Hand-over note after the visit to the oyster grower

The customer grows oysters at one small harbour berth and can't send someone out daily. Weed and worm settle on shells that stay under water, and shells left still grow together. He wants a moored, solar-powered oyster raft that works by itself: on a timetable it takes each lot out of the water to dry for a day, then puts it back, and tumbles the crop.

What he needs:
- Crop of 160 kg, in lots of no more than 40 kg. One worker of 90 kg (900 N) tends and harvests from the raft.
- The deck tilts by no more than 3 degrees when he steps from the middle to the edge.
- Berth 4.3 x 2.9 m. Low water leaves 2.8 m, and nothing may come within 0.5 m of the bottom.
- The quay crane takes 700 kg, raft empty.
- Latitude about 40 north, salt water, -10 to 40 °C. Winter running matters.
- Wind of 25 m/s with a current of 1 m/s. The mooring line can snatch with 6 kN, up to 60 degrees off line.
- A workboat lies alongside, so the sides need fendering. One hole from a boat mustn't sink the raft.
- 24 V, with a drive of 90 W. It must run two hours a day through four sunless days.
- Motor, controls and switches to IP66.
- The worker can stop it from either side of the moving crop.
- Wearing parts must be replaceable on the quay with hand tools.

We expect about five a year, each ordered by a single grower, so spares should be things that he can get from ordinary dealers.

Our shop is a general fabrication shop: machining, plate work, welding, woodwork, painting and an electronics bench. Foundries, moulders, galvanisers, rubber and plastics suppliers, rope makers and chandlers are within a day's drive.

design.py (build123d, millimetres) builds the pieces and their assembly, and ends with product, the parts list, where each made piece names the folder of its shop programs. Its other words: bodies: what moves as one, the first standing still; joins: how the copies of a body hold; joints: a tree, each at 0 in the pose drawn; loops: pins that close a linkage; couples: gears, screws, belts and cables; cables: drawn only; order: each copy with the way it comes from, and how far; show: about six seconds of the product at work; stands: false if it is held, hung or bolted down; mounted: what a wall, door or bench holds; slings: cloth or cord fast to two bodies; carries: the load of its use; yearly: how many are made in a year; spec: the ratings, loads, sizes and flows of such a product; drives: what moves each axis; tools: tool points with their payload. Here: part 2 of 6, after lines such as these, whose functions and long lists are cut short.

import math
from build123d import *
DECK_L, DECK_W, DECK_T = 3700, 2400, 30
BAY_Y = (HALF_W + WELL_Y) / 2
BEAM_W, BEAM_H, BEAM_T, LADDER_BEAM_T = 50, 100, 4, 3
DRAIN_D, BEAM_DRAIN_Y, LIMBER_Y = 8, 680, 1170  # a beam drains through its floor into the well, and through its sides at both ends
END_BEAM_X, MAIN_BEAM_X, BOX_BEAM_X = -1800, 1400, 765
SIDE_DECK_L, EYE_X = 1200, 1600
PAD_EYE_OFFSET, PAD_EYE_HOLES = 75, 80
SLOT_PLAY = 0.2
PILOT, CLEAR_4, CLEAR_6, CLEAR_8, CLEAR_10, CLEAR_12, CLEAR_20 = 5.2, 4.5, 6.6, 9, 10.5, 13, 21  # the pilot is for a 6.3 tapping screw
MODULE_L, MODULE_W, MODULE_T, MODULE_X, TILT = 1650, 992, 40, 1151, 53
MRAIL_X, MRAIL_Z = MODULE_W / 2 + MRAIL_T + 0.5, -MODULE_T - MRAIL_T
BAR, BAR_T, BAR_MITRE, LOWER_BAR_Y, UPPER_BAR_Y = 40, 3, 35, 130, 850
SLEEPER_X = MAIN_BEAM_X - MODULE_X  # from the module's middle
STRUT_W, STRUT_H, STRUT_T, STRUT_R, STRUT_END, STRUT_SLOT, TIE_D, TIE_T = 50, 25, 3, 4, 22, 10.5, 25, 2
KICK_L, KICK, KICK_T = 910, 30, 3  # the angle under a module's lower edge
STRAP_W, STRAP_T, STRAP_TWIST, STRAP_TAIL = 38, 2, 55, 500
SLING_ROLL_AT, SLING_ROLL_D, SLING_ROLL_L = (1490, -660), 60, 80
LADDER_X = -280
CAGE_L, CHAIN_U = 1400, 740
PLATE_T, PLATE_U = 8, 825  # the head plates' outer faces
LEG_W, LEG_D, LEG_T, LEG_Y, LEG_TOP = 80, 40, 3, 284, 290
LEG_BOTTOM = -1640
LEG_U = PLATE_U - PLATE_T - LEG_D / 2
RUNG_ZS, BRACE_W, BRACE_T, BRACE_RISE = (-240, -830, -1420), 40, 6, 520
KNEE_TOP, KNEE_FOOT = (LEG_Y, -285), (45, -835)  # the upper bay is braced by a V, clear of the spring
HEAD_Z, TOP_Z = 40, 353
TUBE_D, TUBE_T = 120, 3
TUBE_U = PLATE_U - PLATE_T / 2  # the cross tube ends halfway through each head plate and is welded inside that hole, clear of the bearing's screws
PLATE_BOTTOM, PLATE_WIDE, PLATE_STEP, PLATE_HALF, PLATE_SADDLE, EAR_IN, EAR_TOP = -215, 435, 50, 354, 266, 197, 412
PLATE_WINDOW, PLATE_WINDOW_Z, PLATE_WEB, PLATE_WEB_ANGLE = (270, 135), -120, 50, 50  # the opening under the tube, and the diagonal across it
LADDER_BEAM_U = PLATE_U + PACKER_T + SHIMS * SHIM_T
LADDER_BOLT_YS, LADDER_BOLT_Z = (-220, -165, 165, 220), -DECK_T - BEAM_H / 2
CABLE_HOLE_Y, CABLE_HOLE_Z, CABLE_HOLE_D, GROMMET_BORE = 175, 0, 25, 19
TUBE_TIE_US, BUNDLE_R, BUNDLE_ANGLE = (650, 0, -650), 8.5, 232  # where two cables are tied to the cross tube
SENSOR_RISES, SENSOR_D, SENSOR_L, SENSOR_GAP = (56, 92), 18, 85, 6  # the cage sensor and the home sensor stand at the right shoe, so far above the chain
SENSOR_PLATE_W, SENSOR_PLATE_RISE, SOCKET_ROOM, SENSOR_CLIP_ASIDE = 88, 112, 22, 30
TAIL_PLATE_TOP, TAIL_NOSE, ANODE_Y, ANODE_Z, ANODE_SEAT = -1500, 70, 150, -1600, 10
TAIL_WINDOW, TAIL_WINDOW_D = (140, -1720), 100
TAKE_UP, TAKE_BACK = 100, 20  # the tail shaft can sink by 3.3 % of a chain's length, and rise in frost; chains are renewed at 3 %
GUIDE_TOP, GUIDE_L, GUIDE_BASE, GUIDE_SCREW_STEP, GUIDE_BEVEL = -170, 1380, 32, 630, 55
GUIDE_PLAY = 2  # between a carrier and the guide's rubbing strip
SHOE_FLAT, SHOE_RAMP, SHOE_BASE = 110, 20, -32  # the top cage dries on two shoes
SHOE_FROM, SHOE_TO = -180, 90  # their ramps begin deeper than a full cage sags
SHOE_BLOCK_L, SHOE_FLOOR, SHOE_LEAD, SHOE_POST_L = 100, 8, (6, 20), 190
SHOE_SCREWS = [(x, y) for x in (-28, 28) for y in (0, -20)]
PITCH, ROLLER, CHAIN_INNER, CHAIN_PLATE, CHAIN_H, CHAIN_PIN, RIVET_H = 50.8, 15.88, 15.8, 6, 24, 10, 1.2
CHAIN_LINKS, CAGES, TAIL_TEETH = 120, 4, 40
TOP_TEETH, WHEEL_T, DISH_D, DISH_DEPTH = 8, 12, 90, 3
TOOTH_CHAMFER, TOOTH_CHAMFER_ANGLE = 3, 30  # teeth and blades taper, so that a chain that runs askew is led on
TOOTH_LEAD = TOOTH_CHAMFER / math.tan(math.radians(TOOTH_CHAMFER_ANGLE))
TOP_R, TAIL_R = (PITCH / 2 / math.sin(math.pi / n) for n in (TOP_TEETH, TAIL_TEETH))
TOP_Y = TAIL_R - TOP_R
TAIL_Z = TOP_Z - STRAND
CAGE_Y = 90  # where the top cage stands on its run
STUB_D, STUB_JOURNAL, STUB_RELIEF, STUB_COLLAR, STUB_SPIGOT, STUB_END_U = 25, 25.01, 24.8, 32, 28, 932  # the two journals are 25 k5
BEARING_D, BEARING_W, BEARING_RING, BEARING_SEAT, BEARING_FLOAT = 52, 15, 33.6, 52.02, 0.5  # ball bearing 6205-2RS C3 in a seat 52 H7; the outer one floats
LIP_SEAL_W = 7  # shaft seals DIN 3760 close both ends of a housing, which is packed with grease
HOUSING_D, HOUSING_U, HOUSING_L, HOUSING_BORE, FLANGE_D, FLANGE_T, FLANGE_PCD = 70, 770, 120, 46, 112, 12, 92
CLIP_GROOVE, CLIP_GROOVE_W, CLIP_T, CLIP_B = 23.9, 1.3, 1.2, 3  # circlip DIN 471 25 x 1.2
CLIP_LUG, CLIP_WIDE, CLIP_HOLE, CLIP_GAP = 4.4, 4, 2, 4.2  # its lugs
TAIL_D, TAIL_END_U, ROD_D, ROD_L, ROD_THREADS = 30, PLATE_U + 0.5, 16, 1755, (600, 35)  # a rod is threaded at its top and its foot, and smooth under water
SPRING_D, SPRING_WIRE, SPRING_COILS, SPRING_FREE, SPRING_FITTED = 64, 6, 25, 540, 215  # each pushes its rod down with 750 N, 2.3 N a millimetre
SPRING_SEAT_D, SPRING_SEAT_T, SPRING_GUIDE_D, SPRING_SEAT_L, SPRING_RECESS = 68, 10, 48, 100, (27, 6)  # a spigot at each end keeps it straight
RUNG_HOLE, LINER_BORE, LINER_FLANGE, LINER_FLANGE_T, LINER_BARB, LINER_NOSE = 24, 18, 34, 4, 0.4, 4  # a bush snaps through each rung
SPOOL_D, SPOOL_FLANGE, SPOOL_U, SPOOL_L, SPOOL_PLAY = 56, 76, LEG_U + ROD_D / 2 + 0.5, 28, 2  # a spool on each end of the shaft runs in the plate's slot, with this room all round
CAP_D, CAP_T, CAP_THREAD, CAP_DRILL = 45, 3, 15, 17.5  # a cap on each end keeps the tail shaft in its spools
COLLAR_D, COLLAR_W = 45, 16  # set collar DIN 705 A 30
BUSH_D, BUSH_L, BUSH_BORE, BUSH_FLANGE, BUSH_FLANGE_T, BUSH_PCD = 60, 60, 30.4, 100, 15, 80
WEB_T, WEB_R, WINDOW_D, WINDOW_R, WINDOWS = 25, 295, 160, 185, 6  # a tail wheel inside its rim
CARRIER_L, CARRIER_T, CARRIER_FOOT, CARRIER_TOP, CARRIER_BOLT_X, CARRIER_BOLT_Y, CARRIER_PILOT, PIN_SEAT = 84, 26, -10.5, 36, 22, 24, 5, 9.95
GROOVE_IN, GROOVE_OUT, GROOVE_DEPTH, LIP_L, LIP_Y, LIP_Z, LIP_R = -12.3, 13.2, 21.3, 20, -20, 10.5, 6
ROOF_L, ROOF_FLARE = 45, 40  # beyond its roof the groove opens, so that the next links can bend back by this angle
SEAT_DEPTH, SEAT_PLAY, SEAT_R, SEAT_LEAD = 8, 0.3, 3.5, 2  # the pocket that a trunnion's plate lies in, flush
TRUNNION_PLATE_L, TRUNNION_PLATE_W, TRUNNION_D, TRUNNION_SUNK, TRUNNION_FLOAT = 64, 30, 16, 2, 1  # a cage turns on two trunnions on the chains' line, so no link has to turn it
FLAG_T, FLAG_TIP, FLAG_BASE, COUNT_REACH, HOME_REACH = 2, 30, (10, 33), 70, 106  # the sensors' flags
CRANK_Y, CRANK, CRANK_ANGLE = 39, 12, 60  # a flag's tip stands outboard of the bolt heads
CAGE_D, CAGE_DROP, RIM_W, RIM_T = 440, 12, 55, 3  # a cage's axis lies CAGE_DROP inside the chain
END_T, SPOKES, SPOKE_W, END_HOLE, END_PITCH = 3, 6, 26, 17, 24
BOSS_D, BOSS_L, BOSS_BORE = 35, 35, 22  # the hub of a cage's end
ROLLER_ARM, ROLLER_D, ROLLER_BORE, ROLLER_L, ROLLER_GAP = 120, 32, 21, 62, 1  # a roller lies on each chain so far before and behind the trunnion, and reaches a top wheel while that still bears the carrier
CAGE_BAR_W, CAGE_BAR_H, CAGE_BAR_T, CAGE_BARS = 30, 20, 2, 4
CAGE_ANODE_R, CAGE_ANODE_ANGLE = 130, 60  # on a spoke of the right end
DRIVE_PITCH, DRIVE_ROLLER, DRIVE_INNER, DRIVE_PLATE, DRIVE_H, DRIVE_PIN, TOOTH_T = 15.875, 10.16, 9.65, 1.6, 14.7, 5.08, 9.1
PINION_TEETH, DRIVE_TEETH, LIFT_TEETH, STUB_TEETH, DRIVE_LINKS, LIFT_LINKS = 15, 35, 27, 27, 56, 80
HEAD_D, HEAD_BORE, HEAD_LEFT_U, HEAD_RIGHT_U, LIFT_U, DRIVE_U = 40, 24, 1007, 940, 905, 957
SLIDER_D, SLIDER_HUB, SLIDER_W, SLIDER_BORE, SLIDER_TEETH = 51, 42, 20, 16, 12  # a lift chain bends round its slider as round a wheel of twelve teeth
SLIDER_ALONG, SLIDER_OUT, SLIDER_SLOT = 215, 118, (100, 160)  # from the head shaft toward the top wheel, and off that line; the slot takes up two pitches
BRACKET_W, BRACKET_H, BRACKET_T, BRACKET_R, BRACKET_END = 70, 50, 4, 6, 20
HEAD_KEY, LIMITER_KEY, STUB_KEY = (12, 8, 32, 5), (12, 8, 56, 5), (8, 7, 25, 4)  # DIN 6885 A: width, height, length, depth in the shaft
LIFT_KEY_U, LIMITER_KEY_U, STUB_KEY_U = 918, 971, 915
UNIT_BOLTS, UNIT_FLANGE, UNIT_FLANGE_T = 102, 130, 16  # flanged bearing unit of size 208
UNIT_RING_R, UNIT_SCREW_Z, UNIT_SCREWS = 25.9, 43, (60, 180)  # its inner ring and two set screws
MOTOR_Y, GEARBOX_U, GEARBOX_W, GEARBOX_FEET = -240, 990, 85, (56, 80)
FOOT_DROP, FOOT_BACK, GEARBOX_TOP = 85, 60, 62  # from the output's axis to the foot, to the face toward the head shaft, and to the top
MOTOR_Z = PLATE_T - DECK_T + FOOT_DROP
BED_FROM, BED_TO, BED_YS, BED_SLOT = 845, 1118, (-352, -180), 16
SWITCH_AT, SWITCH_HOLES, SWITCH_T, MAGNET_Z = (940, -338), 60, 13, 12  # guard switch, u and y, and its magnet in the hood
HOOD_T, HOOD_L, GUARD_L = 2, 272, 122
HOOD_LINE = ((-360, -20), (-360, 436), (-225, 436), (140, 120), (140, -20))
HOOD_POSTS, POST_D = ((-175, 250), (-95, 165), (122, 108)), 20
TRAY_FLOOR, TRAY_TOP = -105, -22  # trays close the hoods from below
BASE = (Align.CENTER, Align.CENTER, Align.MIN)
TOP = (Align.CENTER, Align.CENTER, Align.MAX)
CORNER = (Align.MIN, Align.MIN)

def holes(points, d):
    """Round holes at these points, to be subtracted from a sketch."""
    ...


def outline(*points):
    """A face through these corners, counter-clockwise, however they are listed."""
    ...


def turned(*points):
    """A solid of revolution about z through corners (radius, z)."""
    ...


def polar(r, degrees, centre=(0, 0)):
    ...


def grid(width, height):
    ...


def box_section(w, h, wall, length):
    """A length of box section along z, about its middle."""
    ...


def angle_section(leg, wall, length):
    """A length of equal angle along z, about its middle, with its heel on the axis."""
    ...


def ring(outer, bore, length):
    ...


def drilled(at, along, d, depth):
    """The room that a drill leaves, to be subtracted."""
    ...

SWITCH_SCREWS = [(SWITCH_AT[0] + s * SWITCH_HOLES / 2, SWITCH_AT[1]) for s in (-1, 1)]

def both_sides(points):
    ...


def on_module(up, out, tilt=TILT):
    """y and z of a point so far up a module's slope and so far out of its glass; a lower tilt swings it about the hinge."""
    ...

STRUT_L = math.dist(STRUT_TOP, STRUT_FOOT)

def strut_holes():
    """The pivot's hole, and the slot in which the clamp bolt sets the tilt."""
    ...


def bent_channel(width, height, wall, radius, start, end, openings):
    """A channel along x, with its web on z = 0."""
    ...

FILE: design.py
def make_strut():
    return bent_channel(STRUT_W, STRUT_H, STRUT_T, STRUT_R, -STRUT_END, STRUT_L + STRUT_END, strut_holes())


TIE_L = 2 * SLEEPER_X - STRUT_T


def make_strut_tie():
    return ring(TIE_D, TIE_D - 2 * TIE_T, TIE_L)


def make_kick_angle():
    return angle_section(KICK, KICK_T, KICK_L)


def make_pivot_screw():
    """Shoulder screw: 10 x 10 shoulder, M8 x 17 thread."""
    with BuildPart() as screw:
        add(turned((0, 7), (7.2, 7), (8, 6.2), (8, 0), (4.99, 0), (4.99, -10), (4, -10), (4, -27), (0, -27)))
        with BuildSketch(Plane.XY.offset(7)):
            RegularPolygon(2.5, 6, major_radius=False)
        extrude(amount=-4, mode=Mode.SUBTRACT)
    return screw.part


def stay(side):
    """A ratchet strap from the middle of a module's upper bar to a pad eye on the far deck, with a loop round each."""
    bar = Plane(origin=(side * MODULE_X, *on_module(UPPER_BAR_Y, MRAIL_Z - BAR / 2)), x_dir=(0, *polar(1, TILT)), z_dir=(1, 0, 0))
    eye = Plane(origin=(side * EYE_X, BAY_Y + PAD_EYE_OFFSET, 30), x_dir=(0, 0, 1), z_dir=(1, 0, 0))
    ends = [bar.from_local_coords((0, -BAR / 2 - STRAP_T / 2)), eye.from_local_coords((0, 4 + STRAP_T / 2))]
    with BuildPart() as strap:
        with BuildSketch(bar):
            RectangleRounded(BAR + 2 * STRAP_T, BAR + 2 * STRAP_T, STRAP_T)
            Rectangle(BAR, BAR, mode=Mode.SUBTRACT)
        extrude(amount=STRAP_W / 2, both=True)
        with BuildSketch(eye):
            Circle(4 + STRAP_T)
            Circle(4, mode=Mode.SUBTRACT)
        extrude(amount=STRAP_W / 2, both=True)
        along = (ends[1] - ends[0]).normalized()
        across = Vector(along.Y, -along.X, 0).rotate(Axis((0, 0, 0), along), STRAP_TWIST)
        sections = [Plane(origin=ends[0] + (ends[1] - ends[0]) * share, x_dir=across, z_dir=along) for share in (0.2, 0.9)]
        for plane in (Plane(origin=ends[0], x_dir=(1, 0, 0), z_dir=-bar.y_dir), *sections, Plane(origin=ends[1], x_dir=(1, 0, 0), z_dir=-eye.y_dir)):
            with BuildSketch(plane):
                Rectangle(STRAP_W, STRAP_T)
        loft(ruled=True)
        with Locations(sections[1]):  # the ratchet
            Box(STRAP_W + 4, 14, 120, align=TOP)
        with Locations(sections[1].offset(-STRAP_TAIL)):  # the spare end lies doubled behind a keeper
            Box(STRAP_W + 2, 3 * STRAP_T, STRAP_TAIL, align=TOP)
            Box(STRAP_W + 8, 10, 30, align=BASE)
    return strap.part


def make_orange_stay():
    return stay(1)


def make_green_stay():
    return stay(-1)


def make_lashing():
    """A spare webbing sling, which lies on the deck, partly rolled up."""
    with BuildPart() as webbing:
        extrude(outline((1665, -1185), (1715, -1175), (1580, -850), (1490, -520), (1400, -545), (1520, -870)), 3)
        with Locations((*SLING_ROLL_AT, SLING_ROLL_D / 2 + 1)):
            Cylinder(SLING_ROLL_D / 2, SLING_ROLL_L, rotation=(0, 90, 0))
    return webbing.part


# ================================================================ Ladder
STUB_AXES = [(s * TOP_Y, TOP_Z) for s in (-1, 1)]
FLANGE_BOLTS = [polar(FLANGE_PCD / 2, a) for a in range(45, 360, 90)]
GUIDE_SCREW_ZS = [GUIDE_TOP - GUIDE_L / 2 + k * GUIDE_SCREW_STEP for k in (-1, 0, 1)]
LEG_MID, RUNG_L = (LEG_TOP + LEG_BOTTOM) / 2, 2 * LEG_Y - LEG_W
BRACE_L, BRACE_ANGLE = round(math.hypot(2 * LEG_Y, BRACE_RISE)), math.degrees(math.atan2(BRACE_RISE, 2 * LEG_Y))
KNEE_L, KNEE_ANGLE = round(math.dist(KNEE_TOP, KNEE_FOOT)), math.degrees(math.atan2(KNEE_TOP[1] - KNEE_FOOT[1], KNEE_TOP[0] - KNEE_FOOT[0]))
RUN_Z = TOP_Z + TOP_R  # the chains' top run
SENSORS = [(CAGE_Y, RUN_Z + rise) for rise in SENSOR_RISES]
SENSOR_CLIP = (CAGE_Y + SENSOR_CLIP_ASIDE, RUN_Z)


def make_head_plate():
    half = [(PLATE_WIDE, PLATE_BOTTOM), (PLATE_WIDE, PLATE_STEP), (PLATE_HALF, PLATE_STEP), (PLATE_HALF, EAR_TOP), (EAR_IN, EAR_TOP), (EAR_IN, PLATE_SADDLE)]
    with BuildSketch() as windows:
        with Locations((0, PLATE_WINDOW_Z)):
            Rectangle(*PLATE_WINDOW)
            Rectangle(PLATE_WIDE, PLATE_WEB, rotation=-PLATE_WEB_ANGLE, mode=Mode.SUBTRACT)
        fillet(windows.vertices(), 10)
    with BuildPart() as plate:
        with BuildSketch() as blank:
            add(outline(*half, *((-y, z) for y, z in reversed(half))))
            fillet(blank.vertices().filter_by(lambda v: v.Y < EAR_TOP - 1 or abs(v.X) > TOP_Y), 10)
            fillet(blank.vertices().group_by(Axis.Y)[-1].filter_by_position(Axis.X, -TOP_Y, TOP_Y), 45)
            add(windows.sketch, mode=Mode.SUBTRACT)
            add(holes([(0, HEAD_Z)], TUBE_D + 2 * SLOT_PLAY), mode=Mode.SUBTRACT)
            add(holes([(y, HEAD_Z + z) for y, z in grid(UNIT_BOLTS, UNIT_BOLTS)], CLEAR_12), mode=Mode.SUBTRACT)
            add(holes(STUB_AXES, HOUSING_D + 0.3), mode=Mode.SUBTRACT)
            add(holes([(y + a, z + b) for y, z in STUB_AXES for a, b in FLANGE_BOLTS], CLEAR_8), mode=Mode.SUBTRACT)
            add(holes([(y, LADDER_BOLT_Z) for y in LADDER_BOLT_YS], CLEAR_12), mode=Mode.SUBTRACT)
            add(holes([(CABLE_HOLE_Y, CABLE_HOLE_Z)], CABLE_HOLE_D), mode=Mode.SUBTRACT)
        extrude(amount=PLATE_T)
    return plate.part


def make_sensor_plate():
    """Stands on the right head plate's saddle. A socket reaches the parked cage's bolts through its slot."""
    with BuildPart() as plate:
        with BuildSketch() as blank:
            with Locations((CAGE_Y, PLATE_SADDLE)):
                Rectangle(SENSOR_PLATE_W, RUN_Z + SENSOR_PLATE_RISE - PLATE_SADDLE, align=(Align.CENTER, Align.MIN))
            fillet(blank.vertices().group_by(Axis.Y)[-1], 15)
            add([holes(SENSORS, SENSOR_D + 0.5), holes([SENSOR_CLIP], CLEAR_8)], mode=Mode.SUBTRACT)
            with Locations((CAGE_Y, RUN_Z + CARRIER_BOLT_Y)):
                SlotCenterToCenter(2 * CARRIER_BOLT_X, SOCKET_ROOM, mode=Mode.SUBTRACT)
        extrude(amount=PLATE_T)
    return plate.part


def make_tail_plate():
    half = [(LEG_Y + 20, TAIL_PLATE_TOP), (LEG_Y + 20, LEG_BOTTOM), (TAIL_NOSE, TAIL_Z - TAKE_UP - SPOOL_D / 2)]
    with BuildPart() as plate:
        with BuildSketch() as blank:
            add(outline(*half, *((-y, z) for y, z in reversed(half))))
            fillet(blank.vertices(), 10)
            with Locations((0, TAIL_Z + TAKE_BACK - TAKE_UP)):  # the tail shaft comes in from below
                SlotCenterToCenter(2 * TAKE_UP, SPOOL_D + 2 * SPOOL_PLAY, rotation=90, mode=Mode.SUBTRACT)
            add(holes([(s * ANODE_Y, ANODE_Z) for s in (-1, 1)], CLEAR_8), mode=Mode.SUBTRACT)
            add(holes([(0, ANODE_Z - 30)], 170), mode=Mode.SUBTRACT)
            add(holes([(s * TAIL_WINDOW[0], TAIL_WINDOW[1]) for s in (-1, 1)], TAIL_WINDOW_D), mode=Mode.SUBTRACT)
        extrude(amount=PLATE_T)
    return plate.part


def make_cross_tube():
    return ring(TUBE_D, TUBE_D - 2 * TUBE_T, 2 * TUBE_U)


def make_leg():
    with BuildPart() as leg:
        add(box_section(LEG_D, LEG_W, LEG_T, LEG_TOP - LEG_BOTTOM))
        add([drilled((-LEG_D / 2, 0, z - LEG_MID), (1, 0, 0), PILOT, LEG_T) for z in GUIDE_SCREW_ZS], mode=Mode.SUBTRACT)
    return leg.part


def make_rung():
    with BuildPart() as rung:
        add(box_section(LEG_D, LEG_D, LEG_T, RUNG_L))
        add(drilled((0, LEG_D / 2, 0), (0, -1, 0), RUNG_HOLE, LEG_D), mode=Mode.SUBTRACT)  # for the tension rod's bush
    return rung.part


LINER_D, LINER_NECK = RUNG_HOLE - 0.1, LINER_NOSE + LEG_D + 0.3
LINER_L = LINER_NECK + LINER_FLANGE_T


def make_rung_bush():
    """Its flange lies on a rung, and its barb snaps under it."""
    bore, barb = LINER_BORE / 2, RUNG_HOLE / 2 + LINER_BARB
    with BuildPart() as bush:
        add(turned((bore, 1), (bore + 1, 0), (barb - 1, 0), (barb, LINER_NOSE - 1), (barb, LINER_NOSE), (LINER_D / 2, LINER_NOSE), (LINER_D / 2, LINER_NECK),
                   (LINER_FLANGE / 2, LINER_NECK), (LINER_FLANGE / 2, LINER_L), (bore + 1, LINER_L), (bore, LINER_L - 1)))
    return bush.part


def make_ladder_tie():
    """Joins the two lowest rungs, so that the current can't push a side frame into the cages' path."""
    return box_section(LEG_D, LEG_D, LEG_T, 2 * LEG_U - LEG_D)


def make_brace():
    with BuildPart() as brace:
        Box(BRACE_L, BRACE_W, BRACE_T)
    return brace.part


def make_knee_brace():
    with BuildPart() as brace:
        Box(KNEE_L, BRACE_W, BRACE_T)
    return brace.part


def post(length, d=POST_D):
    with BuildPart() as bar:
        Cylinder(d / 2, length, align=BASE)
        add(drilled((0, 0, length), (0, 0, -1), 6, 15), mode=Mode.SUBTRACT)  # M6
        add(drilled((0, 0, length), (0, 0, -1), 5, 20), mode=Mode.SUBTRACT)
    return bar.part


def make_hood_post():
    return post(HOOD_L + 1)


def make_guard_post():
    return post(GUARD_L + 1)


GUIDE_BACK, GUIDE_NOSE = LEG_U - LEG_D / 2 - CHAIN_U, TAIL_R - ROLLER / 2 - 0.3 - LEG_Y
GUIDE_FACE = CARRIER_T + GUIDE_PLAY
GUIDE_BLADE = ((WHEEL_T / 2, GUIDE_NOSE - TOOTH_LEAD), (WHEEL_T / 2 - TOOTH_CHAMFER, GUIDE_NOSE))
GUIDE_SECTION = ((GUIDE_BACK, -GUIDE_BASE / 2), (GUIDE_BACK, LEG_W / 2), (GUIDE_FACE + 2 * TOOTH_CHAMFER, LEG_W / 2), (GUIDE_FACE, LEG_W / 2 - 2 * TOOTH_LEAD),
                 (GUIDE_FACE, GUIDE_BASE / 2), (WHEEL_T / 2, GUIDE_BASE / 2), *GUIDE_BLADE, *((-x, y) for x, y in reversed(GUIDE_BLADE)), (-WHEEL_T / 2, -GUIDE_BASE / 2))
GUIDE_HOLES = ((-GUIDE_SCREW_STEP, CLEAR_8), (0, CLEAR_6), (GUIDE_SCREW_STEP, CLEAR_8))  # the outer holes let the plastic grow and shrink
SHOE_Z = RUN_Z - (TAIL_R - LEG_Y)
SHOE_HOLE_Z = (SHOE_POST_L - GUIDE_BASE) / 2
SHOE_TRACK = [(x, GUIDE_NOSE - (abs(x) - SHOE_FLAT / 2) * math.tan(math.radians(SHOE_RAMP))) for x in (SHOE_FROM, -SHOE_FLAT / 2, SHOE_FLAT / 2, SHOE_TO)]


def make_chain_guide():
    """Its blade runs between the chain's plates and bears the rollers, with a ramp at each end. Its strip takes a cage's end thrust, and keeps the carrier off the leg."""
    with BuildPart() as guide:
        extrude(outline(*GUIDE_SECTION), GUIDE_L, both=True)
        for s in (-1, 1):
            split(bisect_by=Plane(origin=(0, 0, s * GUIDE_L / 2), z_dir=(0, math.tan(math.radians(GUIDE_BEVEL)), s)), keep=Keep.BOTTOM)
        add([drilled((-WHEEL_T / 2, 0, z), (1, 0, 0), d, GUIDE_BACK + WHEEL_T / 2) for z, d in GUIDE_HOLES], mode=Mode.SUBTRACT)
    return guide.part


def shoe_outline():
    return outline((SHOE_FROM, SHOE_BASE), *SHOE_TRACK, (SHOE_TO, SHOE_BASE))


def make_chain_shoe():
    """A blade under the top run: a sagging cage rolls up its ramp, and stops on its flat."""
    with BuildPart() as shoe:
        extrude(shoe_outline(), WHEEL_T / 2, both=True)
        for corner, slope in zip(SHOE_TRACK, (SHOE_RAMP, 0, -SHOE_RAMP)):
            for s in (-1, 1):
                split(bisect_by=Plane(origin=(*corner, s * (WHEEL_T / 2 - TOOTH_CHAMFER)), z_dir=(*polar(TOOTH_CHAMFER, 90 + slope), s * TOOTH_LEAD)), keep=Keep.BOTTOM)
        extrude(holes(SHOE_SCREWS, CLEAR_6), WHEEL_T, both=True, mode=Mode.SUBTRACT)
    return shoe.part


SHOE_BLOCK_T = GUIDE_BACK - WHEEL_T / 2
SHOE_STRIP = ((SHOE_BLOCK_L / 2 - SHOE_LEAD[1], GUIDE_FACE), (SHOE_BLOCK_L / 2, GUIDE_FACE + SHOE_LEAD[0]))  # x and z of its lead-in


def make_shoe_block():
    """Between a shoe and its post. The carriers' lips pass through its rebate, and its strip takes a cage's end thrust."""
    half = [*SHOE_STRIP, (SHOE_BLOCK_L / 2, 0)]
    with BuildPart() as block:
        with Locations((0, SHOE_BASE, GUIDE_BACK)):
            Box(SHOE_BLOCK_L, LEG_W / 2 - SHOE_BASE, SHOE_BLOCK_T, align=(Align.CENTER, Align.MIN, Align.MAX))
        with BuildSketch(Plane.XZ.offset(-SHOE_FLOOR)):
            add(outline(*half, *((-x, z) for x, z in reversed(half))))
        extrude(amount=-LEG_W, mode=Mode.SUBTRACT)
        extrude(holes(SHOE_SCREWS, CLEAR_6), GUIDE_BACK, mode=Mode.SUBTRACT)
    return block.part


def make_shoe_post():
    with BuildPart() as upright:
        add(box_section(LEG_D, LEG_W, LEG_T, SHOE_POST_L))
        add([drilled((-LEG_D / 2, y, SHOE_HOLE_Z + z), (1, 0, 0), PILOT, LEG_T) for y, z in SHOE_SCREWS], mode=Mode.SUBTRACT)
    return upright.part


def make_grommet():
    """Its flange lies on a head plate's outer face, and its lip snaps behind the inner one."""
    r, bore = CABLE_HOLE_D / 2, GROMMET_BORE / 2
    with BuildPart() as grommet:
        add(turned((bore, 2), (r + 3, 2), (r + 3, 0), (r, 0), (r, -PLATE_T), (r + 0.8, -PLATE_T), (r - 1, -PLATE_T - 2), (bore, -PLATE_T - 2)))
    return grommet.part


BUNDLE_AT = polar(TUBE_D / 2 + BUNDLE_R, BUNDLE_ANGLE)


def make_tube_tie():
    """A cable tie round the cross tube and the two cables."""
    spread = math.degrees(math.acos((TUBE_D / 2 - BUNDLE_R) / (TUBE_D / 2 + BUNDLE_R)))
    with BuildPart() as tie:
        for wall, mode in ((1.5, Mode.ADD), (0, Mode.SUBTRACT)):
            tube, cables = ([polar(r + wall, BUNDLE_ANGLE + a, centre) for a in angles] for r, centre, angles in
                            ((TUBE_D / 2, (0, 0), (spread, 180, -spread)), (BUNDLE_R, BUNDLE_AT, (-spread, 0, spread))))
            with BuildSketch():
                with BuildLine():
                    ThreePointArc(*tube)
                    Line(tube[2], cables[0])
                    ThreePointArc(*cables)
                    Line(cables[2], tube[0])
                make_face()
            extrude(amount=4, both=True, mode=mode)
    return tie.part


def make_anode():
    with BuildPart() as anode:
        add(turned((CLEAR_8 / 2, 0), (35, 0), (35, 8), (24, 20), (11, 20), (11, ANODE_SEAT), (CLEAR_8 / 2, ANODE_SEAT)))
    return anode.part


# ================================================================ Chains and wheels
def pitch_radius(pitch, teeth):
    return pitch / 2 / math.sin(math.pi / teeth)


def chain_pins(wheels, pitch, links, start=0):
    """The pins of a chain that runs clockwise round wheels (y, z, teeth); the first lies start pitches along the run that leaves the first wheel."""
    radii, runs = [pitch_radius(pitch, w[2]) for w in wheels], []
    for k, a in enumerate(wheels):
        b, drop = wheels[(k + 1) % len(wheels)], radii[k] - radii[(k + 1) % len(wheels)]
        normal = math.degrees(math.atan2(b[1] - a[1], b[0] - a[0]) + math.acos(drop / math.dist(a[:2], b[:2])))
        runs.append((normal, polar(radii[k], normal, a), polar(radii[k] - drop, normal, b), b, radii[k] - drop))
    wraps = [(run[0] - after[0]) % 360 * run[3][2] / 360 for run, after in zip(runs, runs[1:] + runs[:1])]
    step = sum(math.dist(run[1], run[2]) for run in runs) / (links - sum(wraps))
    pins = []
    for k in range(links):
        s = (start + k) % links
        for (normal, p, q, wheel, r), wrap in zip(runs, wraps):
            length = math.dist(p, q) / step
            if s < length + wrap:
                pins.append(Vector(p) + (Vector(q) - Vector(p)) * (s / length) if s < length else Vector(polar(r, normal - (s - length) * 360 / wheel[2], wheel)))
                break
            s -= length + wrap
    return pins


def link_places(pins):
    return [Location((p + q) / 2, (0, 0, math.degrees(math.atan2(q.Y - p.Y, q.X - p.X)))) for p, q in zip(pins, pins[1:] + pins[:1])]


def tooth_gap(pins, wheel):
    """The direction, in degrees, of a tooth gap that holds a roller."""
    pin = min(pins, key=lambda p: math.dist((p.X, p.Y), wheel[:2]))
    return math.degrees(math.atan2(pin.Y - wheel[1], pin.X - wheel[0]))


NEAR_WHEEL, FAR_WHEEL, TAIL_WHEEL = (-TOP_Y, TOP_Z, TOP_TEETH), (TOP_Y, TOP_Z, TOP_TEETH), (0, TAIL_Z, TAIL_TEETH)
LIFT_WHEEL, LIFT_PINION = (0, HEAD_Z, LIFT_TEETH), (-TOP_Y, TOP_Z, STUB_TEETH)
DRIVE_WHEEL, DRIVE_PINION = (0, HEAD_Z, DRIVE_TEETH), (MOTOR_Y, MOTOR_Z, PINION_TEETH)
LIFT_ANGLE = math.degrees(math.atan2(TOP_Z - HEAD_Z, -TOP_Y))
BRACKET_AT = polar(SLIDER_ALONG, LIFT_ANGLE, LIFT_WHEEL)
SLIDER_AT = polar(SLIDER_OUT, LIFT_ANGLE + 90, BRACKET_AT)
CARRYING_PINS = chain_pins((NEAR_WHEEL, FAR_WHEEL, TAIL_WHEEL), PITCH, CHAIN_LINKS, (TOP_Y + CAGE_Y) / PITCH - 0.5)
LIFT_PINS = chain_pins((LIFT_WHEEL, (*SLIDER_AT, SLIDER_TEETH), LIFT_PINION), DRIVE_PITCH, LIFT_LINKS)
DRIVE_PINS = chain_pins((DRIVE_WHEEL, DRIVE_PINION), DRIVE_PITCH, DRIVE_LINKS)
HEAD_KEY_ANGLE = tooth_gap(LIFT_PINS, LIFT_WHEEL)


def roller_chain(pins, pitch, roller, inner, plate, height, pin_d):
    """Inner and outer links in turn, on rollers and riveted pins."""
    with BuildPart() as side:
        with BuildSketch():
            SlotCenterToCenter(pitch, height)
        extrude(amount=plate / 2, both=True)
    with BuildPart() as pin:
        Cylinder(roller / 2, inner)
        Cylinder(pin_d / 2, inner + 4 * plate + 2 * RIVET_H)
    plates = [link * Pos(0, 0, s * (inner / 2 + plate / 2 + (0 if k % 2 else plate + 0.2))) * side.part.solid() for k, link in enumerate(link_places(pins)) for s in (-1, 1)]
    with BuildPart() as chain:
        add([*plates, *(Pos(p) * pin.part.solid() for p in pins)], clean=False)
    return chain.part


def make_carrying_chain():
    return roller_chain(CARRYING_PINS, PITCH, ROLLER, CHAIN_INNER, CHAIN_PLATE, CHAIN_H, CHAIN_PIN)


def make_lift_chain():
    return roller_chain(LIFT_PINS, DRIVE_PITCH, DRIVE_ROLLER, DRIVE_INNER, DRIVE_PLATE, DRIVE_H, DRIVE_PIN)

def make_drive_chain():
    return roller_chain(DRIVE_PINS, DRIVE_PITCH, DRIVE_ROLLER, DRIVE_INNER, DRIVE_PLATE, DRIVE_H, DRIVE_PIN)


def toothed(pitch, roller, teeth, first=0):
    """A chain wheel's outline: a seat for each roller, straight flanks, and a gap in the direction first."""
    r, seat, wrap = pitch_radius(pitch, teeth), 0.51 * roller + 0.1, 65 - 45 / teeth
    foot = Vector(polar(seat, 180 - wrap, (r, 0)))
    tip = foot + Vector(polar(0.65 * roller, 90 - wrap))
    edges = []
    for k in range(teeth):
        at = lambda p, side=1, ahead=0: Vector(p.X, side * p.Y).rotate(Axis.Z, first + (k + ahead) * 360 / teeth)
        edges += [Edge.make_line(at(tip, -1), at(foot, -1)), Edge.make_three_point_arc(at(foot, -1), at(Vector(r - seat, 0)), at(foot)),
                  Edge.make_line(at(foot), at(tip)), Edge.make_three_point_arc(at(tip), at(Vector(tip.length, 0), 1, 0.5), at(tip, -1, 1))]
    return Face(Wire(edges))


def tip_radius(teeth):
    return max(Vector(corner).length for corner in toothed(PITCH, ROLLER, teeth).vertices())


def wheel_blank(teeth):
    """The full disc of a carrying chain's wheel before its teeth are cut, chamfered on both faces."""
    heel = tip_radius(teeth) - TOOTH_LEAD
    half = [(0, WHEEL_T / 2), (heel, WHEEL_T / 2), (heel + 1.5 * TOOTH_LEAD, WHEEL_T / 2 - 1.5 * TOOTH_CHAMFER)]
    return turned(*both_sides(half))


def top_wheel_outline():
    with BuildSketch() as blank:
        add(toothed(PITCH, ROLLER, TOP_TEETH))
        Circle(STUB_SPIGOT / 2 + 0.1, mode=Mode.SUBTRACT)
    return blank.sketch


def make_top_wheel():
    """The weld to its stub shaft lies in the dish of its inner face."""
    with BuildPart() as wheel:
        extrude(top_wheel_outline(), WHEEL_T / 2, both=True)
        add(wheel_blank(TOP_TEETH), mode=Mode.INTERSECT)
        add(drilled((0, 0, -WHEEL_T / 2), (0, 0, 1), DISH_D, DISH_DEPTH), mode=Mode.SUBTRACT)
    return wheel.part


BUSH_BOLTS = [polar(BUSH_PCD / 2, a) for a in range(0, 360, 90)]
BUSH_SPIGOT = BUSH_L - BUSH_FLANGE_T
WINDOW_CENTRES = [polar(WINDOW_R, 360 * k / WINDOWS) for k in range(WINDOWS)]


def make_tail_wheel():
    with BuildPart() as wheel:
        extrude(toothed(PITCH, ROLLER, TAIL_TEETH), WHEEL_T / 2, both=True)
        add(wheel_blank(TAIL_TEETH), mode=Mode.INTERSECT)
        Cylinder(WEB_R, WEB_T)
        with BuildSketch():
            Circle(BUSH_D / 2)
            add(holes(WINDOW_CENTRES, WINDOW_D))
            add(holes(BUSH_BOLTS, CLEAR_6))
        extrude(amount=WEB_T, both=True, mode=Mode.SUBTRACT)
    return wheel.part


def make_tail_bush():
    """Water lubricates it, and drains out at both ends. Its flange lies on the wheel's outer face."""
    with BuildPart() as bush:
        add(turned((BUSH_BORE / 2, 0.5), (BUSH_BORE / 2 + 0.5, 0), (BUSH_D / 2 - 1.1, 0), (BUSH_D / 2 - 0.1, 1), (BUSH_D / 2 - 0.1, BUSH_SPIGOT), (BUSH_FLANGE / 2, BUSH_SPIGOT),
                   (BUSH_FLANGE / 2, BUSH_L), (BUSH_BORE / 2 + 0.5, BUSH_L), (BUSH_BORE / 2, BUSH_L - 0.5)))
        add([drilled((*p, BUSH_SPIGOT), (0, 0, 1), CLEAR_6, BUSH_FLANGE_T) for p in BUSH_BOLTS], mode=Mode.SUBTRACT)
    return bush.part


def make_rod_spring():
    return ring(SPRING_D, SPRING_D - 2 * SPRING_WIRE, SPRING_FITTED)


def make_spring_seat():
    """The recess in its back takes the nose of a rung's bush."""
    bore, guide, (recess, depth) = LINER_BORE / 2, SPRING_GUIDE_D / 2, SPRING_RECESS
    with BuildPart() as seat:
        add(turned((bore, depth), (recess / 2, depth), (recess / 2, 0), (SPRING_SEAT_D / 2, 0), (SPRING_SEAT_D / 2, SPRING_SEAT_T), (guide, SPRING_SEAT_T),
                   (guide, SPRING_SEAT_L - 2 * SPRING_WIRE), (guide - SPRING_WIRE / 3, SPRING_SEAT_L), (bore, SPRING_SEAT_L)))
    return seat.part


def make_tension_rod():
    with BuildPart() as rod:
        Cylinder(ROD_D / 2, ROD_L, align=TOP)
    return rod.part


SPOOL_GROOVE = (PLATE_U - PLATE_T - SPOOL_PLAY - SPOOL_U, PLATE_U + SPOOL_PLAY - SPOOL_U)
SPOOL_RECESS, SPOOL_FLOOR = CAP_D + 2, PLATE_U - SPOOL_U


def make_tail_spool():
    """Keeps the stainless shaft and its cap off the aluminium; it rolls in the slot, and sheds growth."""
    flange, (start, end) = SPOOL_FLANGE / 2, SPOOL_GROOVE
    with BuildPart() as spool:
        add(turned((BUSH_BORE / 2, 0.5), (BUSH_BORE / 2 + 0.5, 0), (flange, 0), (flange, start), (SPOOL_D / 2, start), (SPOOL_D / 2, end), (flange, end), (flange, SPOOL_L),
                   (SPOOL_RECESS / 2, SPOOL_L), (SPOOL_RECESS / 2, SPOOL_FLOOR), (BUSH_BORE / 2, SPOOL_FLOOR)))
    return spool.part


def make_tail_shaft():
    with BuildPart() as shaft:
        Cylinder(TAIL_D / 2, 2 * TAIL_END_U)
        for s in (-1, 1):
            add(drilled((0, TAIL_D / 2, s * LEG_U), (0, -1, 0), ROD_D, TAIL_D), mode=Mode.SUBTRACT)  # M16 for a tension rod
            add([drilled((0, 0, s * TAIL_END_U), (0, 0, -s), d, depth) for d, depth in ((8, CAP_THREAD), (6.8, CAP_DRILL))], mode=Mode.SUBTRACT)  # M8 for a cap
    return shaft.part


def make_shaft_cap():
    return ring(CAP_D, CLEAR_8, CAP_T)


def make_shaft_collar():
    with BuildPart() as collar:
        add(ring(COLLAR_D, TAIL_D, COLLAR_W))
        add(drilled((0, 0, COLLAR_W / 2), (1, 0, 0), 8, COLLAR_D / 2), mode=Mode.SUBTRACT)
    return collar.part


def keyway(key, z, d):
    """A DIN 6885 keyway on the +x side of a shaft along z."""
    with BuildPart() as slot:
        with BuildSketch(Plane.YZ.offset(d / 2 - key[3])):
            with Locations((0, z)):
                SlotOverall(key[2], key[0], rotation=90)
        extrude(amount=key[1])
    return slot.part


def make_head_key():
    return keyway(HEAD_KEY, 0, HEAD_D)


def make_limiter_key():
    return keyway(LIMITER_KEY, 0, HEAD_D)


def make_stub_key():
    return keyway(STUB_KEY, 0, STUB_D)


HEAD_KEYS = ((LIMITER_KEY, -LIMITER_KEY_U), (HEAD_KEY, -LIFT_KEY_U), (HEAD_KEY, LIFT_KEY_U))


def make_head_shaft():
    """Ground hollow bar, 40 h7."""
    with BuildPart() as shaft:
        with BuildSketch(Plane.XY.offset(-HEAD_LEFT_U)):
            Circle(HEAD_D / 2)
            Circle(HEAD_BORE / 2, mode=Mode.SUBTRACT)
        extrude(amount=HEAD_LEFT_U + HEAD_RIGHT_U)
        add([keyway(key, z, HEAD_D) for key, z in HEAD_KEYS], mode=Mode.SUBTRACT)
    return shaft.part


STUB_START = CHAIN_U - WHEEL_T / 2
SEAT_DEPTHS = (LIP_SEAL_W + BEARING_W, LIP_SEAL_W + BEARING_W + 2 * BEARING_FLOAT)  # inboard and outboard
BEARING_US = (HOUSING_U + LIP_SEAL_W, HOUSING_U + HOUSING_L - SEAT_DEPTHS[1] + BEARING_FLOAT)
SPACER_L, SPACER_BORE = BEARING_US[1] - BEARING_US[0] - BEARING_W, STUB_D + 1
STUB_L, STUB_SHOULDER, STUB_GROOVE, STUB_KEY_Z = (u - STUB_START for u in (STUB_END_U, BEARING_US[0], BEARING_US[1] + BEARING_W, STUB_KEY_U))
STUB_STEPS = ((STUB_JOURNAL, STUB_SHOULDER), (STUB_JOURNAL, STUB_SHOULDER + BEARING_W), (STUB_RELIEF, STUB_SHOULDER + BEARING_W + 1), (STUB_RELIEF, STUB_GROOVE - BEARING_W - 1),
              (STUB_JOURNAL, STUB_GROOVE - BEARING_W), (STUB_JOURNAL, STUB_GROOVE), (STUB_D, STUB_GROOVE + CLIP_GROOVE_W), (STUB_D, STUB_L - 1), (STUB_D - 2, STUB_L))  # diameter and z


def make_stub_shaft():
    with BuildPart() as shaft:
        add(turned((0, 0), (STUB_SPIGOT / 2 - 1, 0), (STUB_SPIGOT / 2, 1), (STUB_SPIGOT / 2, WHEEL_T), (STUB_COLLAR / 2, WHEEL_T), (STUB_COLLAR / 2, STUB_SHOULDER - 1),
                   (STUB_COLLAR / 2 - 0.5, STUB_SHOULDER), *((d / 2, z) for d, z in STUB_STEPS), (0, STUB_L)))
        add(Pos(0, 0, STUB_GROOVE) * ring(STUB_COLLAR, CLIP_GROOVE, CLIP_GROOVE_W), mode=Mode.SUBTRACT)
        add(keyway(STUB_KEY, STUB_KEY_Z, STUB_D), mode=Mode.SUBTRACT)
    return shaft.part


def make_bearing_spacer():
    """Between the two inner rings, so that no pressing force passes through the balls."""
    return ring(STUB_COLLAR, SPACER_BORE, SPACER_L)


def lip_seal(shaft):
    """Its closed face is on z = 0; the lip is drawn as it sits on the shaft."""
    r, seat = shaft / 2, BEARING_SEAT / 2
    with BuildPart() as seal:
        add(turned((r + 1.5, 0), (seat, 0), (seat, LIP_SEAL_W - 0.5), (seat - 0.5, LIP_SEAL_W), (seat - 2.5, LIP_SEAL_W), (seat - 2.5, 2), (r + 2.5, 2),
                   (r + 2.5, LIP_SEAL_W - 1.5), (r + 1, LIP_SEAL_W - 1.5), (r, LIP_SEAL_W - 2.5)))
    return seal.part


def make_collar_seal():
    return lip_seal(STUB_COLLAR)


def make_shaft_seal():
    return lip_seal(STUB_D)


FLANGE_Z = PLATE_U - PLATE_T - FLANGE_T - HOUSING_U


def make_bearing_housing():
    """Two seats, with a shoulder behind each. Its flange lies inside the head plate, so that it comes out whole, with shaft and wheel."""
    seat, r, inner, outer = BEARING_SEAT / 2, HOUSING_D / 2, SEAT_DEPTHS[0], HOUSING_L - SEAT_DEPTHS[1]
    with BuildPart() as housing:
        add(turned((seat + 0.5, 0), (r - 1, 0), (r, 1), (r, FLANGE_Z), (FLANGE_D / 2, FLANGE_Z), (FLANGE_D / 2, FLANGE_Z + FLANGE_T), (r, FLANGE_Z + FLANGE_T),
                   (r, HOUSING_L - 1), (r - 1, HOUSING_L), (seat + 0.5, HOUSING_L), (seat, HOUSING_L - 0.5), (seat, outer),
                   (HOUSING_BORE / 2, outer), (HOUSING_BORE / 2, inner), (seat, inner), (seat, 0.5)))
        add([drilled((*p, FLANGE_Z), (0, 0, 1), 8, FLANGE_T) for p in FLANGE_BOLTS], mode=Mode.SUBTRACT)  # M8
    return housing.part


def make_bearing_outer_ring():
    with BuildPart() as outer:
        add(ring(BEARING_D, BEARING_RING + 0.2, BEARING_W))
        chamfer(outer.edges().filter_by(GeomType.CIRCLE).group_by(SortBy.RADIUS)[-1], 0.3)
    return outer.part


def make_bearing_inner_ring():
    return ring(BEARING_RING, STUB_D, BEARING_W)


def make_circlip():
    inner = CLIP_GROOVE / 2  # it sits on the groove's floor
    across = CLIP_GAP / 2 + CLIP_WIDE / 2  # from the middle to a plier hole
    with BuildPart() as clip:
        with BuildSketch() as flat:
            with Locations((0, 0.2 * CLIP_B)):
                Circle(inner + 0.8 * CLIP_B)  # off centre: the ring thins towards its lugs
            with Locations((-across, -0.6 * inner), (across, -0.6 * inner)):
                Rectangle(CLIP_WIDE, inner + CLIP_LUG, align=(Align.CENTER, Align.MAX))
            Circle(inner + CLIP_LUG, mode=Mode.INTERSECT)
            Circle(inner, mode=Mode.SUBTRACT)
            Rectangle(CLIP_GAP, inner + 2 * CLIP_LUG, align=(Align.CENTER, Align.MAX), mode=Mode.SUBTRACT)
            fillet(flat.vertices(), 0.15 * CLIP_B)
            down = math.sqrt((inner + CLIP_LUG - CLIP_HOLE) ** 2 - across**2)
            with Locations((-across, -down), (across, -down)):
                Circle(CLIP_HOLE / 2, mode=Mode.SUBTRACT)  # for the pliers
        extrude(amount=CLIP_T)
    return clip.part


def make_bearing_unit_housing():
    """The polymer housing of a flanged bearing unit, with the insert's outer ring."""
    with BuildPart() as housing:
        with BuildSketch():
            RectangleRounded(UNIT_FLANGE, UNIT_FLANGE, (UNIT_FLANGE - UNIT_BOLTS) / 2)
            add(holes(grid(UNIT_BOLTS, UNIT_BOLTS), 14), mode=Mode.SUBTRACT)
        extrude(amount=UNIT_FLANGE_T)
        with Locations((0, 0, UNIT_FLANGE_T)):
            Cone(49.5, 46, 20, align=BASE)
        add(drilled((0, 45, 27), (0, 1, 0), 7, 12))  # grease nipple
        add(turned((0, 0), (40, 0), (40, 10.5), (25.95, 10.5), (25.95, 31.5), (38, 31.5), (38, 36), (0, 36)), mode=Mode.SUBTRACT)
    return housing.part


def make_bearing_unit_inner_ring():
    with BuildPart() as inner:
        add(turned((HEAD_D / 2, 2), (UNIT_RING_R, 2), (UNIT_RING_R, 50.6), (UNIT_RING_R - 0.6, 51.2), (HEAD_D / 2, 51.2)))
        add([drilled((0, 0, UNIT_SCREW_Z), (*polar(1, a), 0), 8, UNIT_RING_R) for a in UNIT_SCREWS], mode=Mode.SUBTRACT)
    return inner.part


SET_SCREW_Z = 15


def keyed_bore(bore, key):
    with BuildSketch() as hole:
        Circle(bore / 2)
        Rectangle(bore / 2 - key[3] + key[1] + 0.3, key[0], align=(Align.MIN, Align.CENTER))
    return hole.sketch


def sprocket(teeth, hub, length, bore, key, screw):
    """A bought 10B sprocket with its hub toward +z, and a set screw over its key."""
    with BuildPart() as wheel:
        extrude(toothed(DRIVE_PITCH, DRIVE_ROLLER, teeth), TOOTH_T / 2, both=True)
        Cylinder(hub / 2, length - TOOTH_T / 2, align=BASE)
        extrude(keyed_bore(bore, key), length, both=True, mode=Mode.SUBTRACT)
        add(drilled((0, 0, SET_SCREW_Z), (1, 0, 0), screw, hub / 2), mode=Mode.SUBTRACT)
    return wheel.part


def make_pinion():
    return sprocket(PINION_TEETH, 57, 30, STUB_D, STUB_KEY, 6)


def make_lift_pinion():
    return sprocket(STUB_TEETH, 70, 30, STUB_D, STUB_KEY, 6)


def make_lift_sprocket():
    return sprocket(LIFT_TEETH, 80, 35, HEAD_D, HEAD_KEY, 8)


SLIDER_STAND = LIFT_U - SLIDER_W / 2 - PLATE_U - BRACKET_H
BRACKET_FROM, BRACKET_TO = SLIDER_SLOT[0] - BRACKET_END, SLIDER_SLOT[1] + BRACKET_END


def make_chain_slider():
    """Its rib bears the rollers of a lift chain."""
    with BuildPart() as slider:
        Cylinder(SLIDER_HUB / 2, SLIDER_W)
        Cylinder(SLIDER_D / 2, TOOTH_T)
        Hole(SLIDER_BORE / 2)
    return slider.part


def make_slider_bush():
    with BuildPart() as bush:
        Cylinder(SLIDER_BORE / 2, SLIDER_W)
        with Locations((0, 0, -SLIDER_W / 2)):
            Cylinder(15, SLIDER_STAND, align=TOP)
        Hole(CLEAR_10 / 2)
    return bush.part


def slider_slot():
    with BuildSketch() as slot:
        with Locations((sum(SLIDER_SLOT) / 2, 0)):
            SlotCenterToCenter(SLIDER_SLOT[1] - SLIDER_SLOT[0], CLEAR_10)
    return slot.sketch


def make_slider_bracket():
    """Welded to a head plate by the edges of its flanges."""
    return bent_channel(BRACKET_W, BRACKET_H, BRACKET_T, BRACKET_R, BRACKET_FROM, BRACKET_TO, slider_slot())


LIMITER_SCREW_Z = 36


def make_torque_limiter():
    """Hub, friction linings, pressure plate, disc springs and adjusting nut, round the sprocket at z = 0."""
    t = TOOTH_T / 2
    with BuildPart() as limiter:
        add(turned((0, -t - 13), (57, -t - 13), (57, -t), (32, -t), (32, t), (57, t), (57, t + 10), (40, t + 10), (54, t + 14), (54, t + 17), (40, t + 21), (0, t + 21)))
        with BuildSketch(Plane.XY.offset(t + 21)):
            RegularPolygon(40, 6, major_radius=False, rotation=30)
        extrude(amount=20)
        extrude(keyed_bore(HEAD_D, HEAD_KEY), 60, both=True, mode=Mode.SUBTRACT)
        add(drilled((0, 0, LIMITER_SCREW_Z), (1, 0, 0), 8, 45), mode=Mode.SUBTRACT)
    return limiter.part


def make_limiter_sprocket():
    with BuildPart() as wheel:
        with BuildSketch():
            add(toothed(DRIVE_PITCH, DRIVE_ROLLER, DRIVE_TEETH))
            Circle(32, mode=Mode.SUBTRACT)
        extrude(amount=TOOTH_T / 2, both=True)
    return wheel.part


WORM_OFFSET, TERMINAL_Z = 50, 215


def make_gearmotor_case():
    """Worm box, gearhead, motor and brake, standing upright. z runs outward along the output shaft, y upward."""
    upright = Plane(origin=(WORM_OFFSET, 0, GEARBOX_W / 2), x_dir=(1, 0, 0), z_dir=(0, 1, 0))
    with BuildPart() as case:
        with BuildSketch():
            with Locations((-FOOT_BACK, -FOOT_DROP)):
                RectangleRounded(144, FOOT_DROP + GEARBOX_TOP, 10, align=CORNER)
        extrude(amount=GEARBOX_W)
        with Locations(*[(12, y, GEARBOX_W) for y in range(-40, 41, 20)]):  # cooling ribs
            Box(120, 5, 5, align=BASE)
        with BuildSketch(upright.offset(GEARBOX_TOP)):  # 18:1 gearhead
            RectangleRounded(84, 84, 8)
        extrude(amount=75)
        add(upright.offset(GEARBOX_TOP + 75) * turned((0, 0), (42, 0), (42, 10), (39, 10), (39, 125), (42, 125), (42, 137), (36, 137), (36, 172), (30, 178), (0, 178)))  # motor, brake
        with Locations((WORM_OFFSET - 50, TERMINAL_Z, GEARBOX_W / 2)):  # terminal box
            Box(36, 60, 56)
        add(turned((0, 0), (21, 0), (21, 7), (STUB_D / 2 + 0.05, 7), (STUB_D / 2 + 0.05, 20), (30, 20), (30, 60), (0, 60)), mode=Mode.SUBTRACT)
        add([drilled((y, -FOOT_DROP, GEARBOX_W / 2 + u), (0, 1, 0), 8, 16) for u, y in grid(*GEARBOX_FEET)], mode=Mode.SUBTRACT)
    return case.part


OUTPUT_KEY_Z = DRIVE_U + 11 - GEARBOX_U


def make_gearmotor_output():
    """The 25 mm output shaft with its 8 x 7 key, and the hub of its worm wheel."""
    with BuildPart() as output:
        add(turned((0, OUTPUT_KEY_Z - 17), (STUB_D / 2 - 1, OUTPUT_KEY_Z - 17), (STUB_D / 2, OUTPUT_KEY_Z - 16), (STUB_D / 2, 20.1), (29.9, 20.1), (29.9, 59.9), (0, 59.9)))
        add(keyway(STUB_KEY, OUTPUT_KEY_Z, STUB_D))
    return output.part


def hood_section(inset):
    """The hood's outside, or its inside, as a closed face."""
    with BuildSketch() as section:
        (y0, z0), (y1, _) = HOOD_LINE[0], HOOD_LINE[-1]
        add(outline((y0, z0 - 20), *HOOD_LINE[1:-1], (y1, z0 - 20)))
        fillet(section.vertices().filter_by_position(Axis.Y, z0, TOP_Z + 100), 2 * HOOD_T)
        if inset:
            offset(amount=-inset)
        with Locations((0, z0)):
            Rectangle(1000, 100, align=(Align.CENTER, Align.MAX), mode=Mode.SUBTRACT)
    return section.sketch


MAGNET_SCREWS = [PLATE_U + 1 + HOOD_L - u for u, _ in SWITCH_SCREWS]


def hood_wrap(length, screws=()):
    with BuildPart() as wrap:
        with BuildSketch():
            add(hood_section(0))
            add(hood_section(HOOD_T), mode=Mode.SUBTRACT)
        extrude(amount=length)
        for z in screws:
            add(drilled((HOOD_LINE[0][0], MAGNET_Z, z), (1, 0, 0), CLEAR_4, HOOD_T), mode=Mode.SUBTRACT)
    return wrap.part


def make_hood_wrap():
    return hood_wrap(HOOD_L, MAGNET_SCREWS)


def make_guard_wrap():
    return hood_wrap(GUARD_L)


def make_hood_cover():
    with BuildPart() as cover:
        with BuildSketch():
            add(hood_section(0))
            add(holes(HOOD_POSTS, CLEAR_6), mode=Mode.SUBTRACT)
        extrude(amount=HOOD_T)
    return cover.part


def make_hood_cheek():
    """Closes a hood's inner end above the head plate's saddle."""
    with BuildPart() as cheek:
        with BuildSketch():
            add(hood_section(HOOD_T))
            with Locations((-EAR_IN - 2, PLATE_SADDLE - 2)):
                Rectangle(2 * PLATE_HALF, EAR_TOP, align=CORNER, mode=Mode.INTERSECT)
        extrude(amount=HOOD_T)
    return cheek.part


TRAY_U, TRAY_FAR = LADDER_BEAM_U + BEAM_W, HOOD_LINE[-1][0]
TRAYS = {"drive": (BED_YS[1] - HOOD_T, -DECK_T, MAIN_BEAM_X + LADDER_X - BEAM_W / 2 - TRAY_U),  # y and top of the near wall, and length
         "guard": (HOOD_LINE[0][0], TRAY_TOP, PLATE_U + 1 + GUARD_L - TRAY_U)}
DRAIN_YS = (-140, 100)


def tray_section(near, near_top, inset=0):
    with BuildSketch() as section:
        add(outline((near + inset, near_top), (near + inset, TRAY_FLOOR + inset), (TRAY_FAR - inset, TRAY_FLOOR + inset), (TRAY_FAR - inset, TRAY_TOP),
                    *([(TRAY_FAR - inset, 0), (near + inset, 0)] if inset else [(near + HOOD_T, TRAY_TOP), (near + HOOD_T, near_top)] if near_top < TRAY_TOP else [])))
        fillet(section.vertices().group_by(Axis.Y)[0], 2 * HOOD_T - inset)
    return section.sketch


def tray(near, near_top, length):
    """A trough under a hood's sprockets, with two drain holes."""
    with BuildPart() as trough:
        with BuildSketch():
            add(tray_section(near, near_top))
            add(tray_section(near, near_top, HOOD_T), mode=Mode.SUBTRACT)
        extrude(amount=length)
        add([drilled((y, TRAY_FLOOR, length / 2), (0, 1, 0), DRAIN_D, HOOD_T) for y in DRAIN_YS], mode=Mode.SUBTRACT)
    return trough.part


def make_drive_tray():
    return tray(*TRAYS["drive"])


def make_guard_tray():
    return tray(*TRAYS["guard"])


def make_tray_end():
    with BuildPart() as end:
        extrude(tray_section(*TRAYS["guard"][:2]), HOOD_T, dir=(0, 0, 1))
    return end.part


# ================================================================ Carriers and cages
CARRIER_BOLTS = [(s * CARRIER_BOLT_X, CARRIER_BOLT_Y) for s in (-1, 1)]
CARRIER_SCREW = (0, CARRIER_BOLT_Y)
LINK_PINS = [(s * PITCH / 2, 0) for s in (-1, 1)]
ROLLER_POSTS = [(s * ROLLER_ARM, CAGE_DROP + CHAIN_H / 2 + ROLLER_GAP + ROLLER_D / 2) for s in (-1, 1)]
ROLLER_POST_L = ROLLER_L + 1
TRUNNION_L = CHAIN_U - CARRIER_T - TRUNNION_SUNK - CAGE_L / 2 + BOSS_L + TRUNNION_FLOAT
CAGE_INSIDE = CAGE_L - 2 * END_T
BAR_ANGLES = [(k + 0.5) * 360 / CAGE_BARS for k in range(CAGE_BARS)]
CAGE_ANODE = polar(CAGE_ANODE_R, CAGE_ANODE_ANGLE)


def carrier_outline():
    with BuildSketch() as blank:
        with Locations((0, CARRIER_FOOT)):
            Rectangle(CARRIER_L, CARRIER_TOP - CARRIER_FOOT, align=(Align.CENTER, Align.MIN))
        with Locations((0, LIP_Y)):
            Rectangle(LIP_L, CARRIER_TOP, align=(Align.CENTER, Align.MIN))
        fillet([v for v in blank.vertices() if abs(v.X) < LIP_L and v.Y > LIP_Y + 1], LIP_R)
        fillet(blank.vertices().filter_by(lambda v: abs(v.X) > LIP_L), 5)
    return blank.sketch


ROOF = [(ROOF_L / 2, GROOVE_OUT), polar(CARRIER_L / 2, ROOF_FLARE, (ROOF_L / 2, GROOVE_OUT))]


def carrier_groove():
    half = [*ROOF, (ROOF[1][0], GROOVE_IN)]
    return outline(*half, *((-x, y) for x, y in reversed(half)))


def carrier_block(thickness, screw_hole):
    """Two blocks close round an outer link, on its extended pins, and keep the cage's metal off the chain's; the lip hooks under the link, beside the wheels' teeth."""
    with BuildPart() as block:
        extrude(carrier_outline(), thickness)
        extrude(carrier_groove(), GROOVE_DEPTH, mode=Mode.SUBTRACT)
        with Locations((0, GROOVE_IN, 0)):
            Box(2 * CARRIER_L, LIP_L, LIP_Z, align=(Align.CENTER, Align.MAX, Align.MIN), mode=Mode.SUBTRACT)
        for points, d in ((CARRIER_BOLTS, CLEAR_8), (LINK_PINS, PIN_SEAT), ([CARRIER_SCREW], screw_hole)):
            extrude(holes(points, d), thickness, mode=Mode.SUBTRACT)
    return block.part


def make_carrier_half():
    return carrier_block(CARRIER_T, CLEAR_6)


def seat_pocket():
    """Open out of the loop, with a flared mouth; a slot in its floor takes the plate's tongue."""
    side, slot, floor = TRUNNION_PLATE_L / 2 + SEAT_PLAY, TRUNNION_PLATE_W / 2 + SEAT_PLAY, CARRIER_BOLT_Y - TRUNNION_PLATE_W / 2 - SEAT_PLAY
    half = [(slot, LIP_Y - 2 * SEAT_R), (slot, floor), (side, floor), (side, CARRIER_TOP - 3 * SEAT_LEAD), (side + 3 * SEAT_LEAD, CARRIER_TOP + 6 * SEAT_LEAD)]
    with BuildSketch() as pocket:
        add(outline(*half, *((-x, y) for x, y in reversed(half))))
        fillet(pocket.vertices(), SEAT_R)
    return pocket.sketch


def make_carrier_seat():
    """The inner block: on the top run a cage's trunnion plate rests in its pocket while the bolts are worked."""
    with BuildPart() as seat:
        add(carrier_block(CARRIER_T + SEAT_DEPTH, CARRIER_PILOT))
        extrude(Plane.XY.offset(CARRIER_T) * seat_pocket(), SEAT_DEPTH, mode=Mode.SUBTRACT)
    return seat.part


def make_trunnion_plate():
    with BuildPart() as plate:
        with BuildSketch():
            with Locations((0, CARRIER_BOLT_Y)):
                RectangleRounded(TRUNNION_PLATE_L, TRUNNION_PLATE_W, 5)
            Rectangle(TRUNNION_PLATE_W, CARRIER_BOLT_Y, align=(Align.CENTER, Align.MIN))
            Circle(TRUNNION_PLATE_W / 2)
            Circle(TRUNNION_D / 2 + 0.1, mode=Mode.SUBTRACT)  # the trunnion is welded in this hole from behind
            add(holes(CARRIER_BOLTS, 8), mode=Mode.SUBTRACT)  # M8
        extrude(amount=SEAT_DEPTH)
    return plate.part


def make_trunnion():
    return post(TRUNNION_L, TRUNNION_D)


def make_link_pin_ends():
    start = CHAIN_INNER / 2 + 2 * CHAIN_PLATE + RIVET_H
    with BuildPart() as ends:
        with Locations(*[(*p, start) for p in LINK_PINS]):
            Cylinder(CHAIN_PIN / 2, CARRIER_T - start, align=BASE)
    return ends.part


def flag_outline(reach):
    half = [(TRUNNION_PLATE_L / 2, FLAG_BASE[0]), (TRUNNION_PLATE_L / 2, FLAG_BASE[1]), (FLAG_TIP / 2, FLAG_BASE[1]), (FLAG_TIP / 2, reach)]
    with BuildSketch() as blank:
        add(outline(*half, *((-x, y) for x, y in reversed(half))))
        fillet(blank.vertices(), 3)
        add([holes(CARRIER_BOLTS, CLEAR_8), holes([CARRIER_SCREW], CLEAR_6)], mode=Mode.SUBTRACT)
    return blank.sketch


CRANK_END = CRANK_Y + CRANK / math.tan(math.radians(CRANK_ANGLE))


def flag(reach):
    """A sensor's target, under the screw and the two bolts of a right-hand carrier."""
    back = FLAG_T * math.tan(math.radians(CRANK_ANGLE / 2))
    outer, inner = [(CRANK_Y, 0), (CRANK_END - back, CRANK + FLAG_T)], [(CRANK_END, CRANK), (CRANK_Y - back, FLAG_T)]
    with BuildPart() as target:
        with BuildSketch(Plane.YZ) as side:
            add(outline((0, 0), outer[0], inner[0], (reach, CRANK), (reach, CRANK + FLAG_T), outer[1], inner[1], (0, FLAG_T)))
            for corners, radius in ((outer, 2 * FLAG_T), (inner, FLAG_T)):
                fillet([side.vertices().sort_by_distance(p)[0] for p in corners], radius)
        extrude(amount=TRUNNION_PLATE_L, both=True)
        extrude(flag_outline(reach), CRANK + FLAG_T, mode=Mode.INTERSECT)
    return target.part


def make_count_flag():
    return flag(COUNT_REACH)


def make_home_flag():
    return flag(HOME_REACH)


def make_cage_rim():
    return ring(CAGE_D, CAGE_D - 2 * RIM_T, RIM_W)
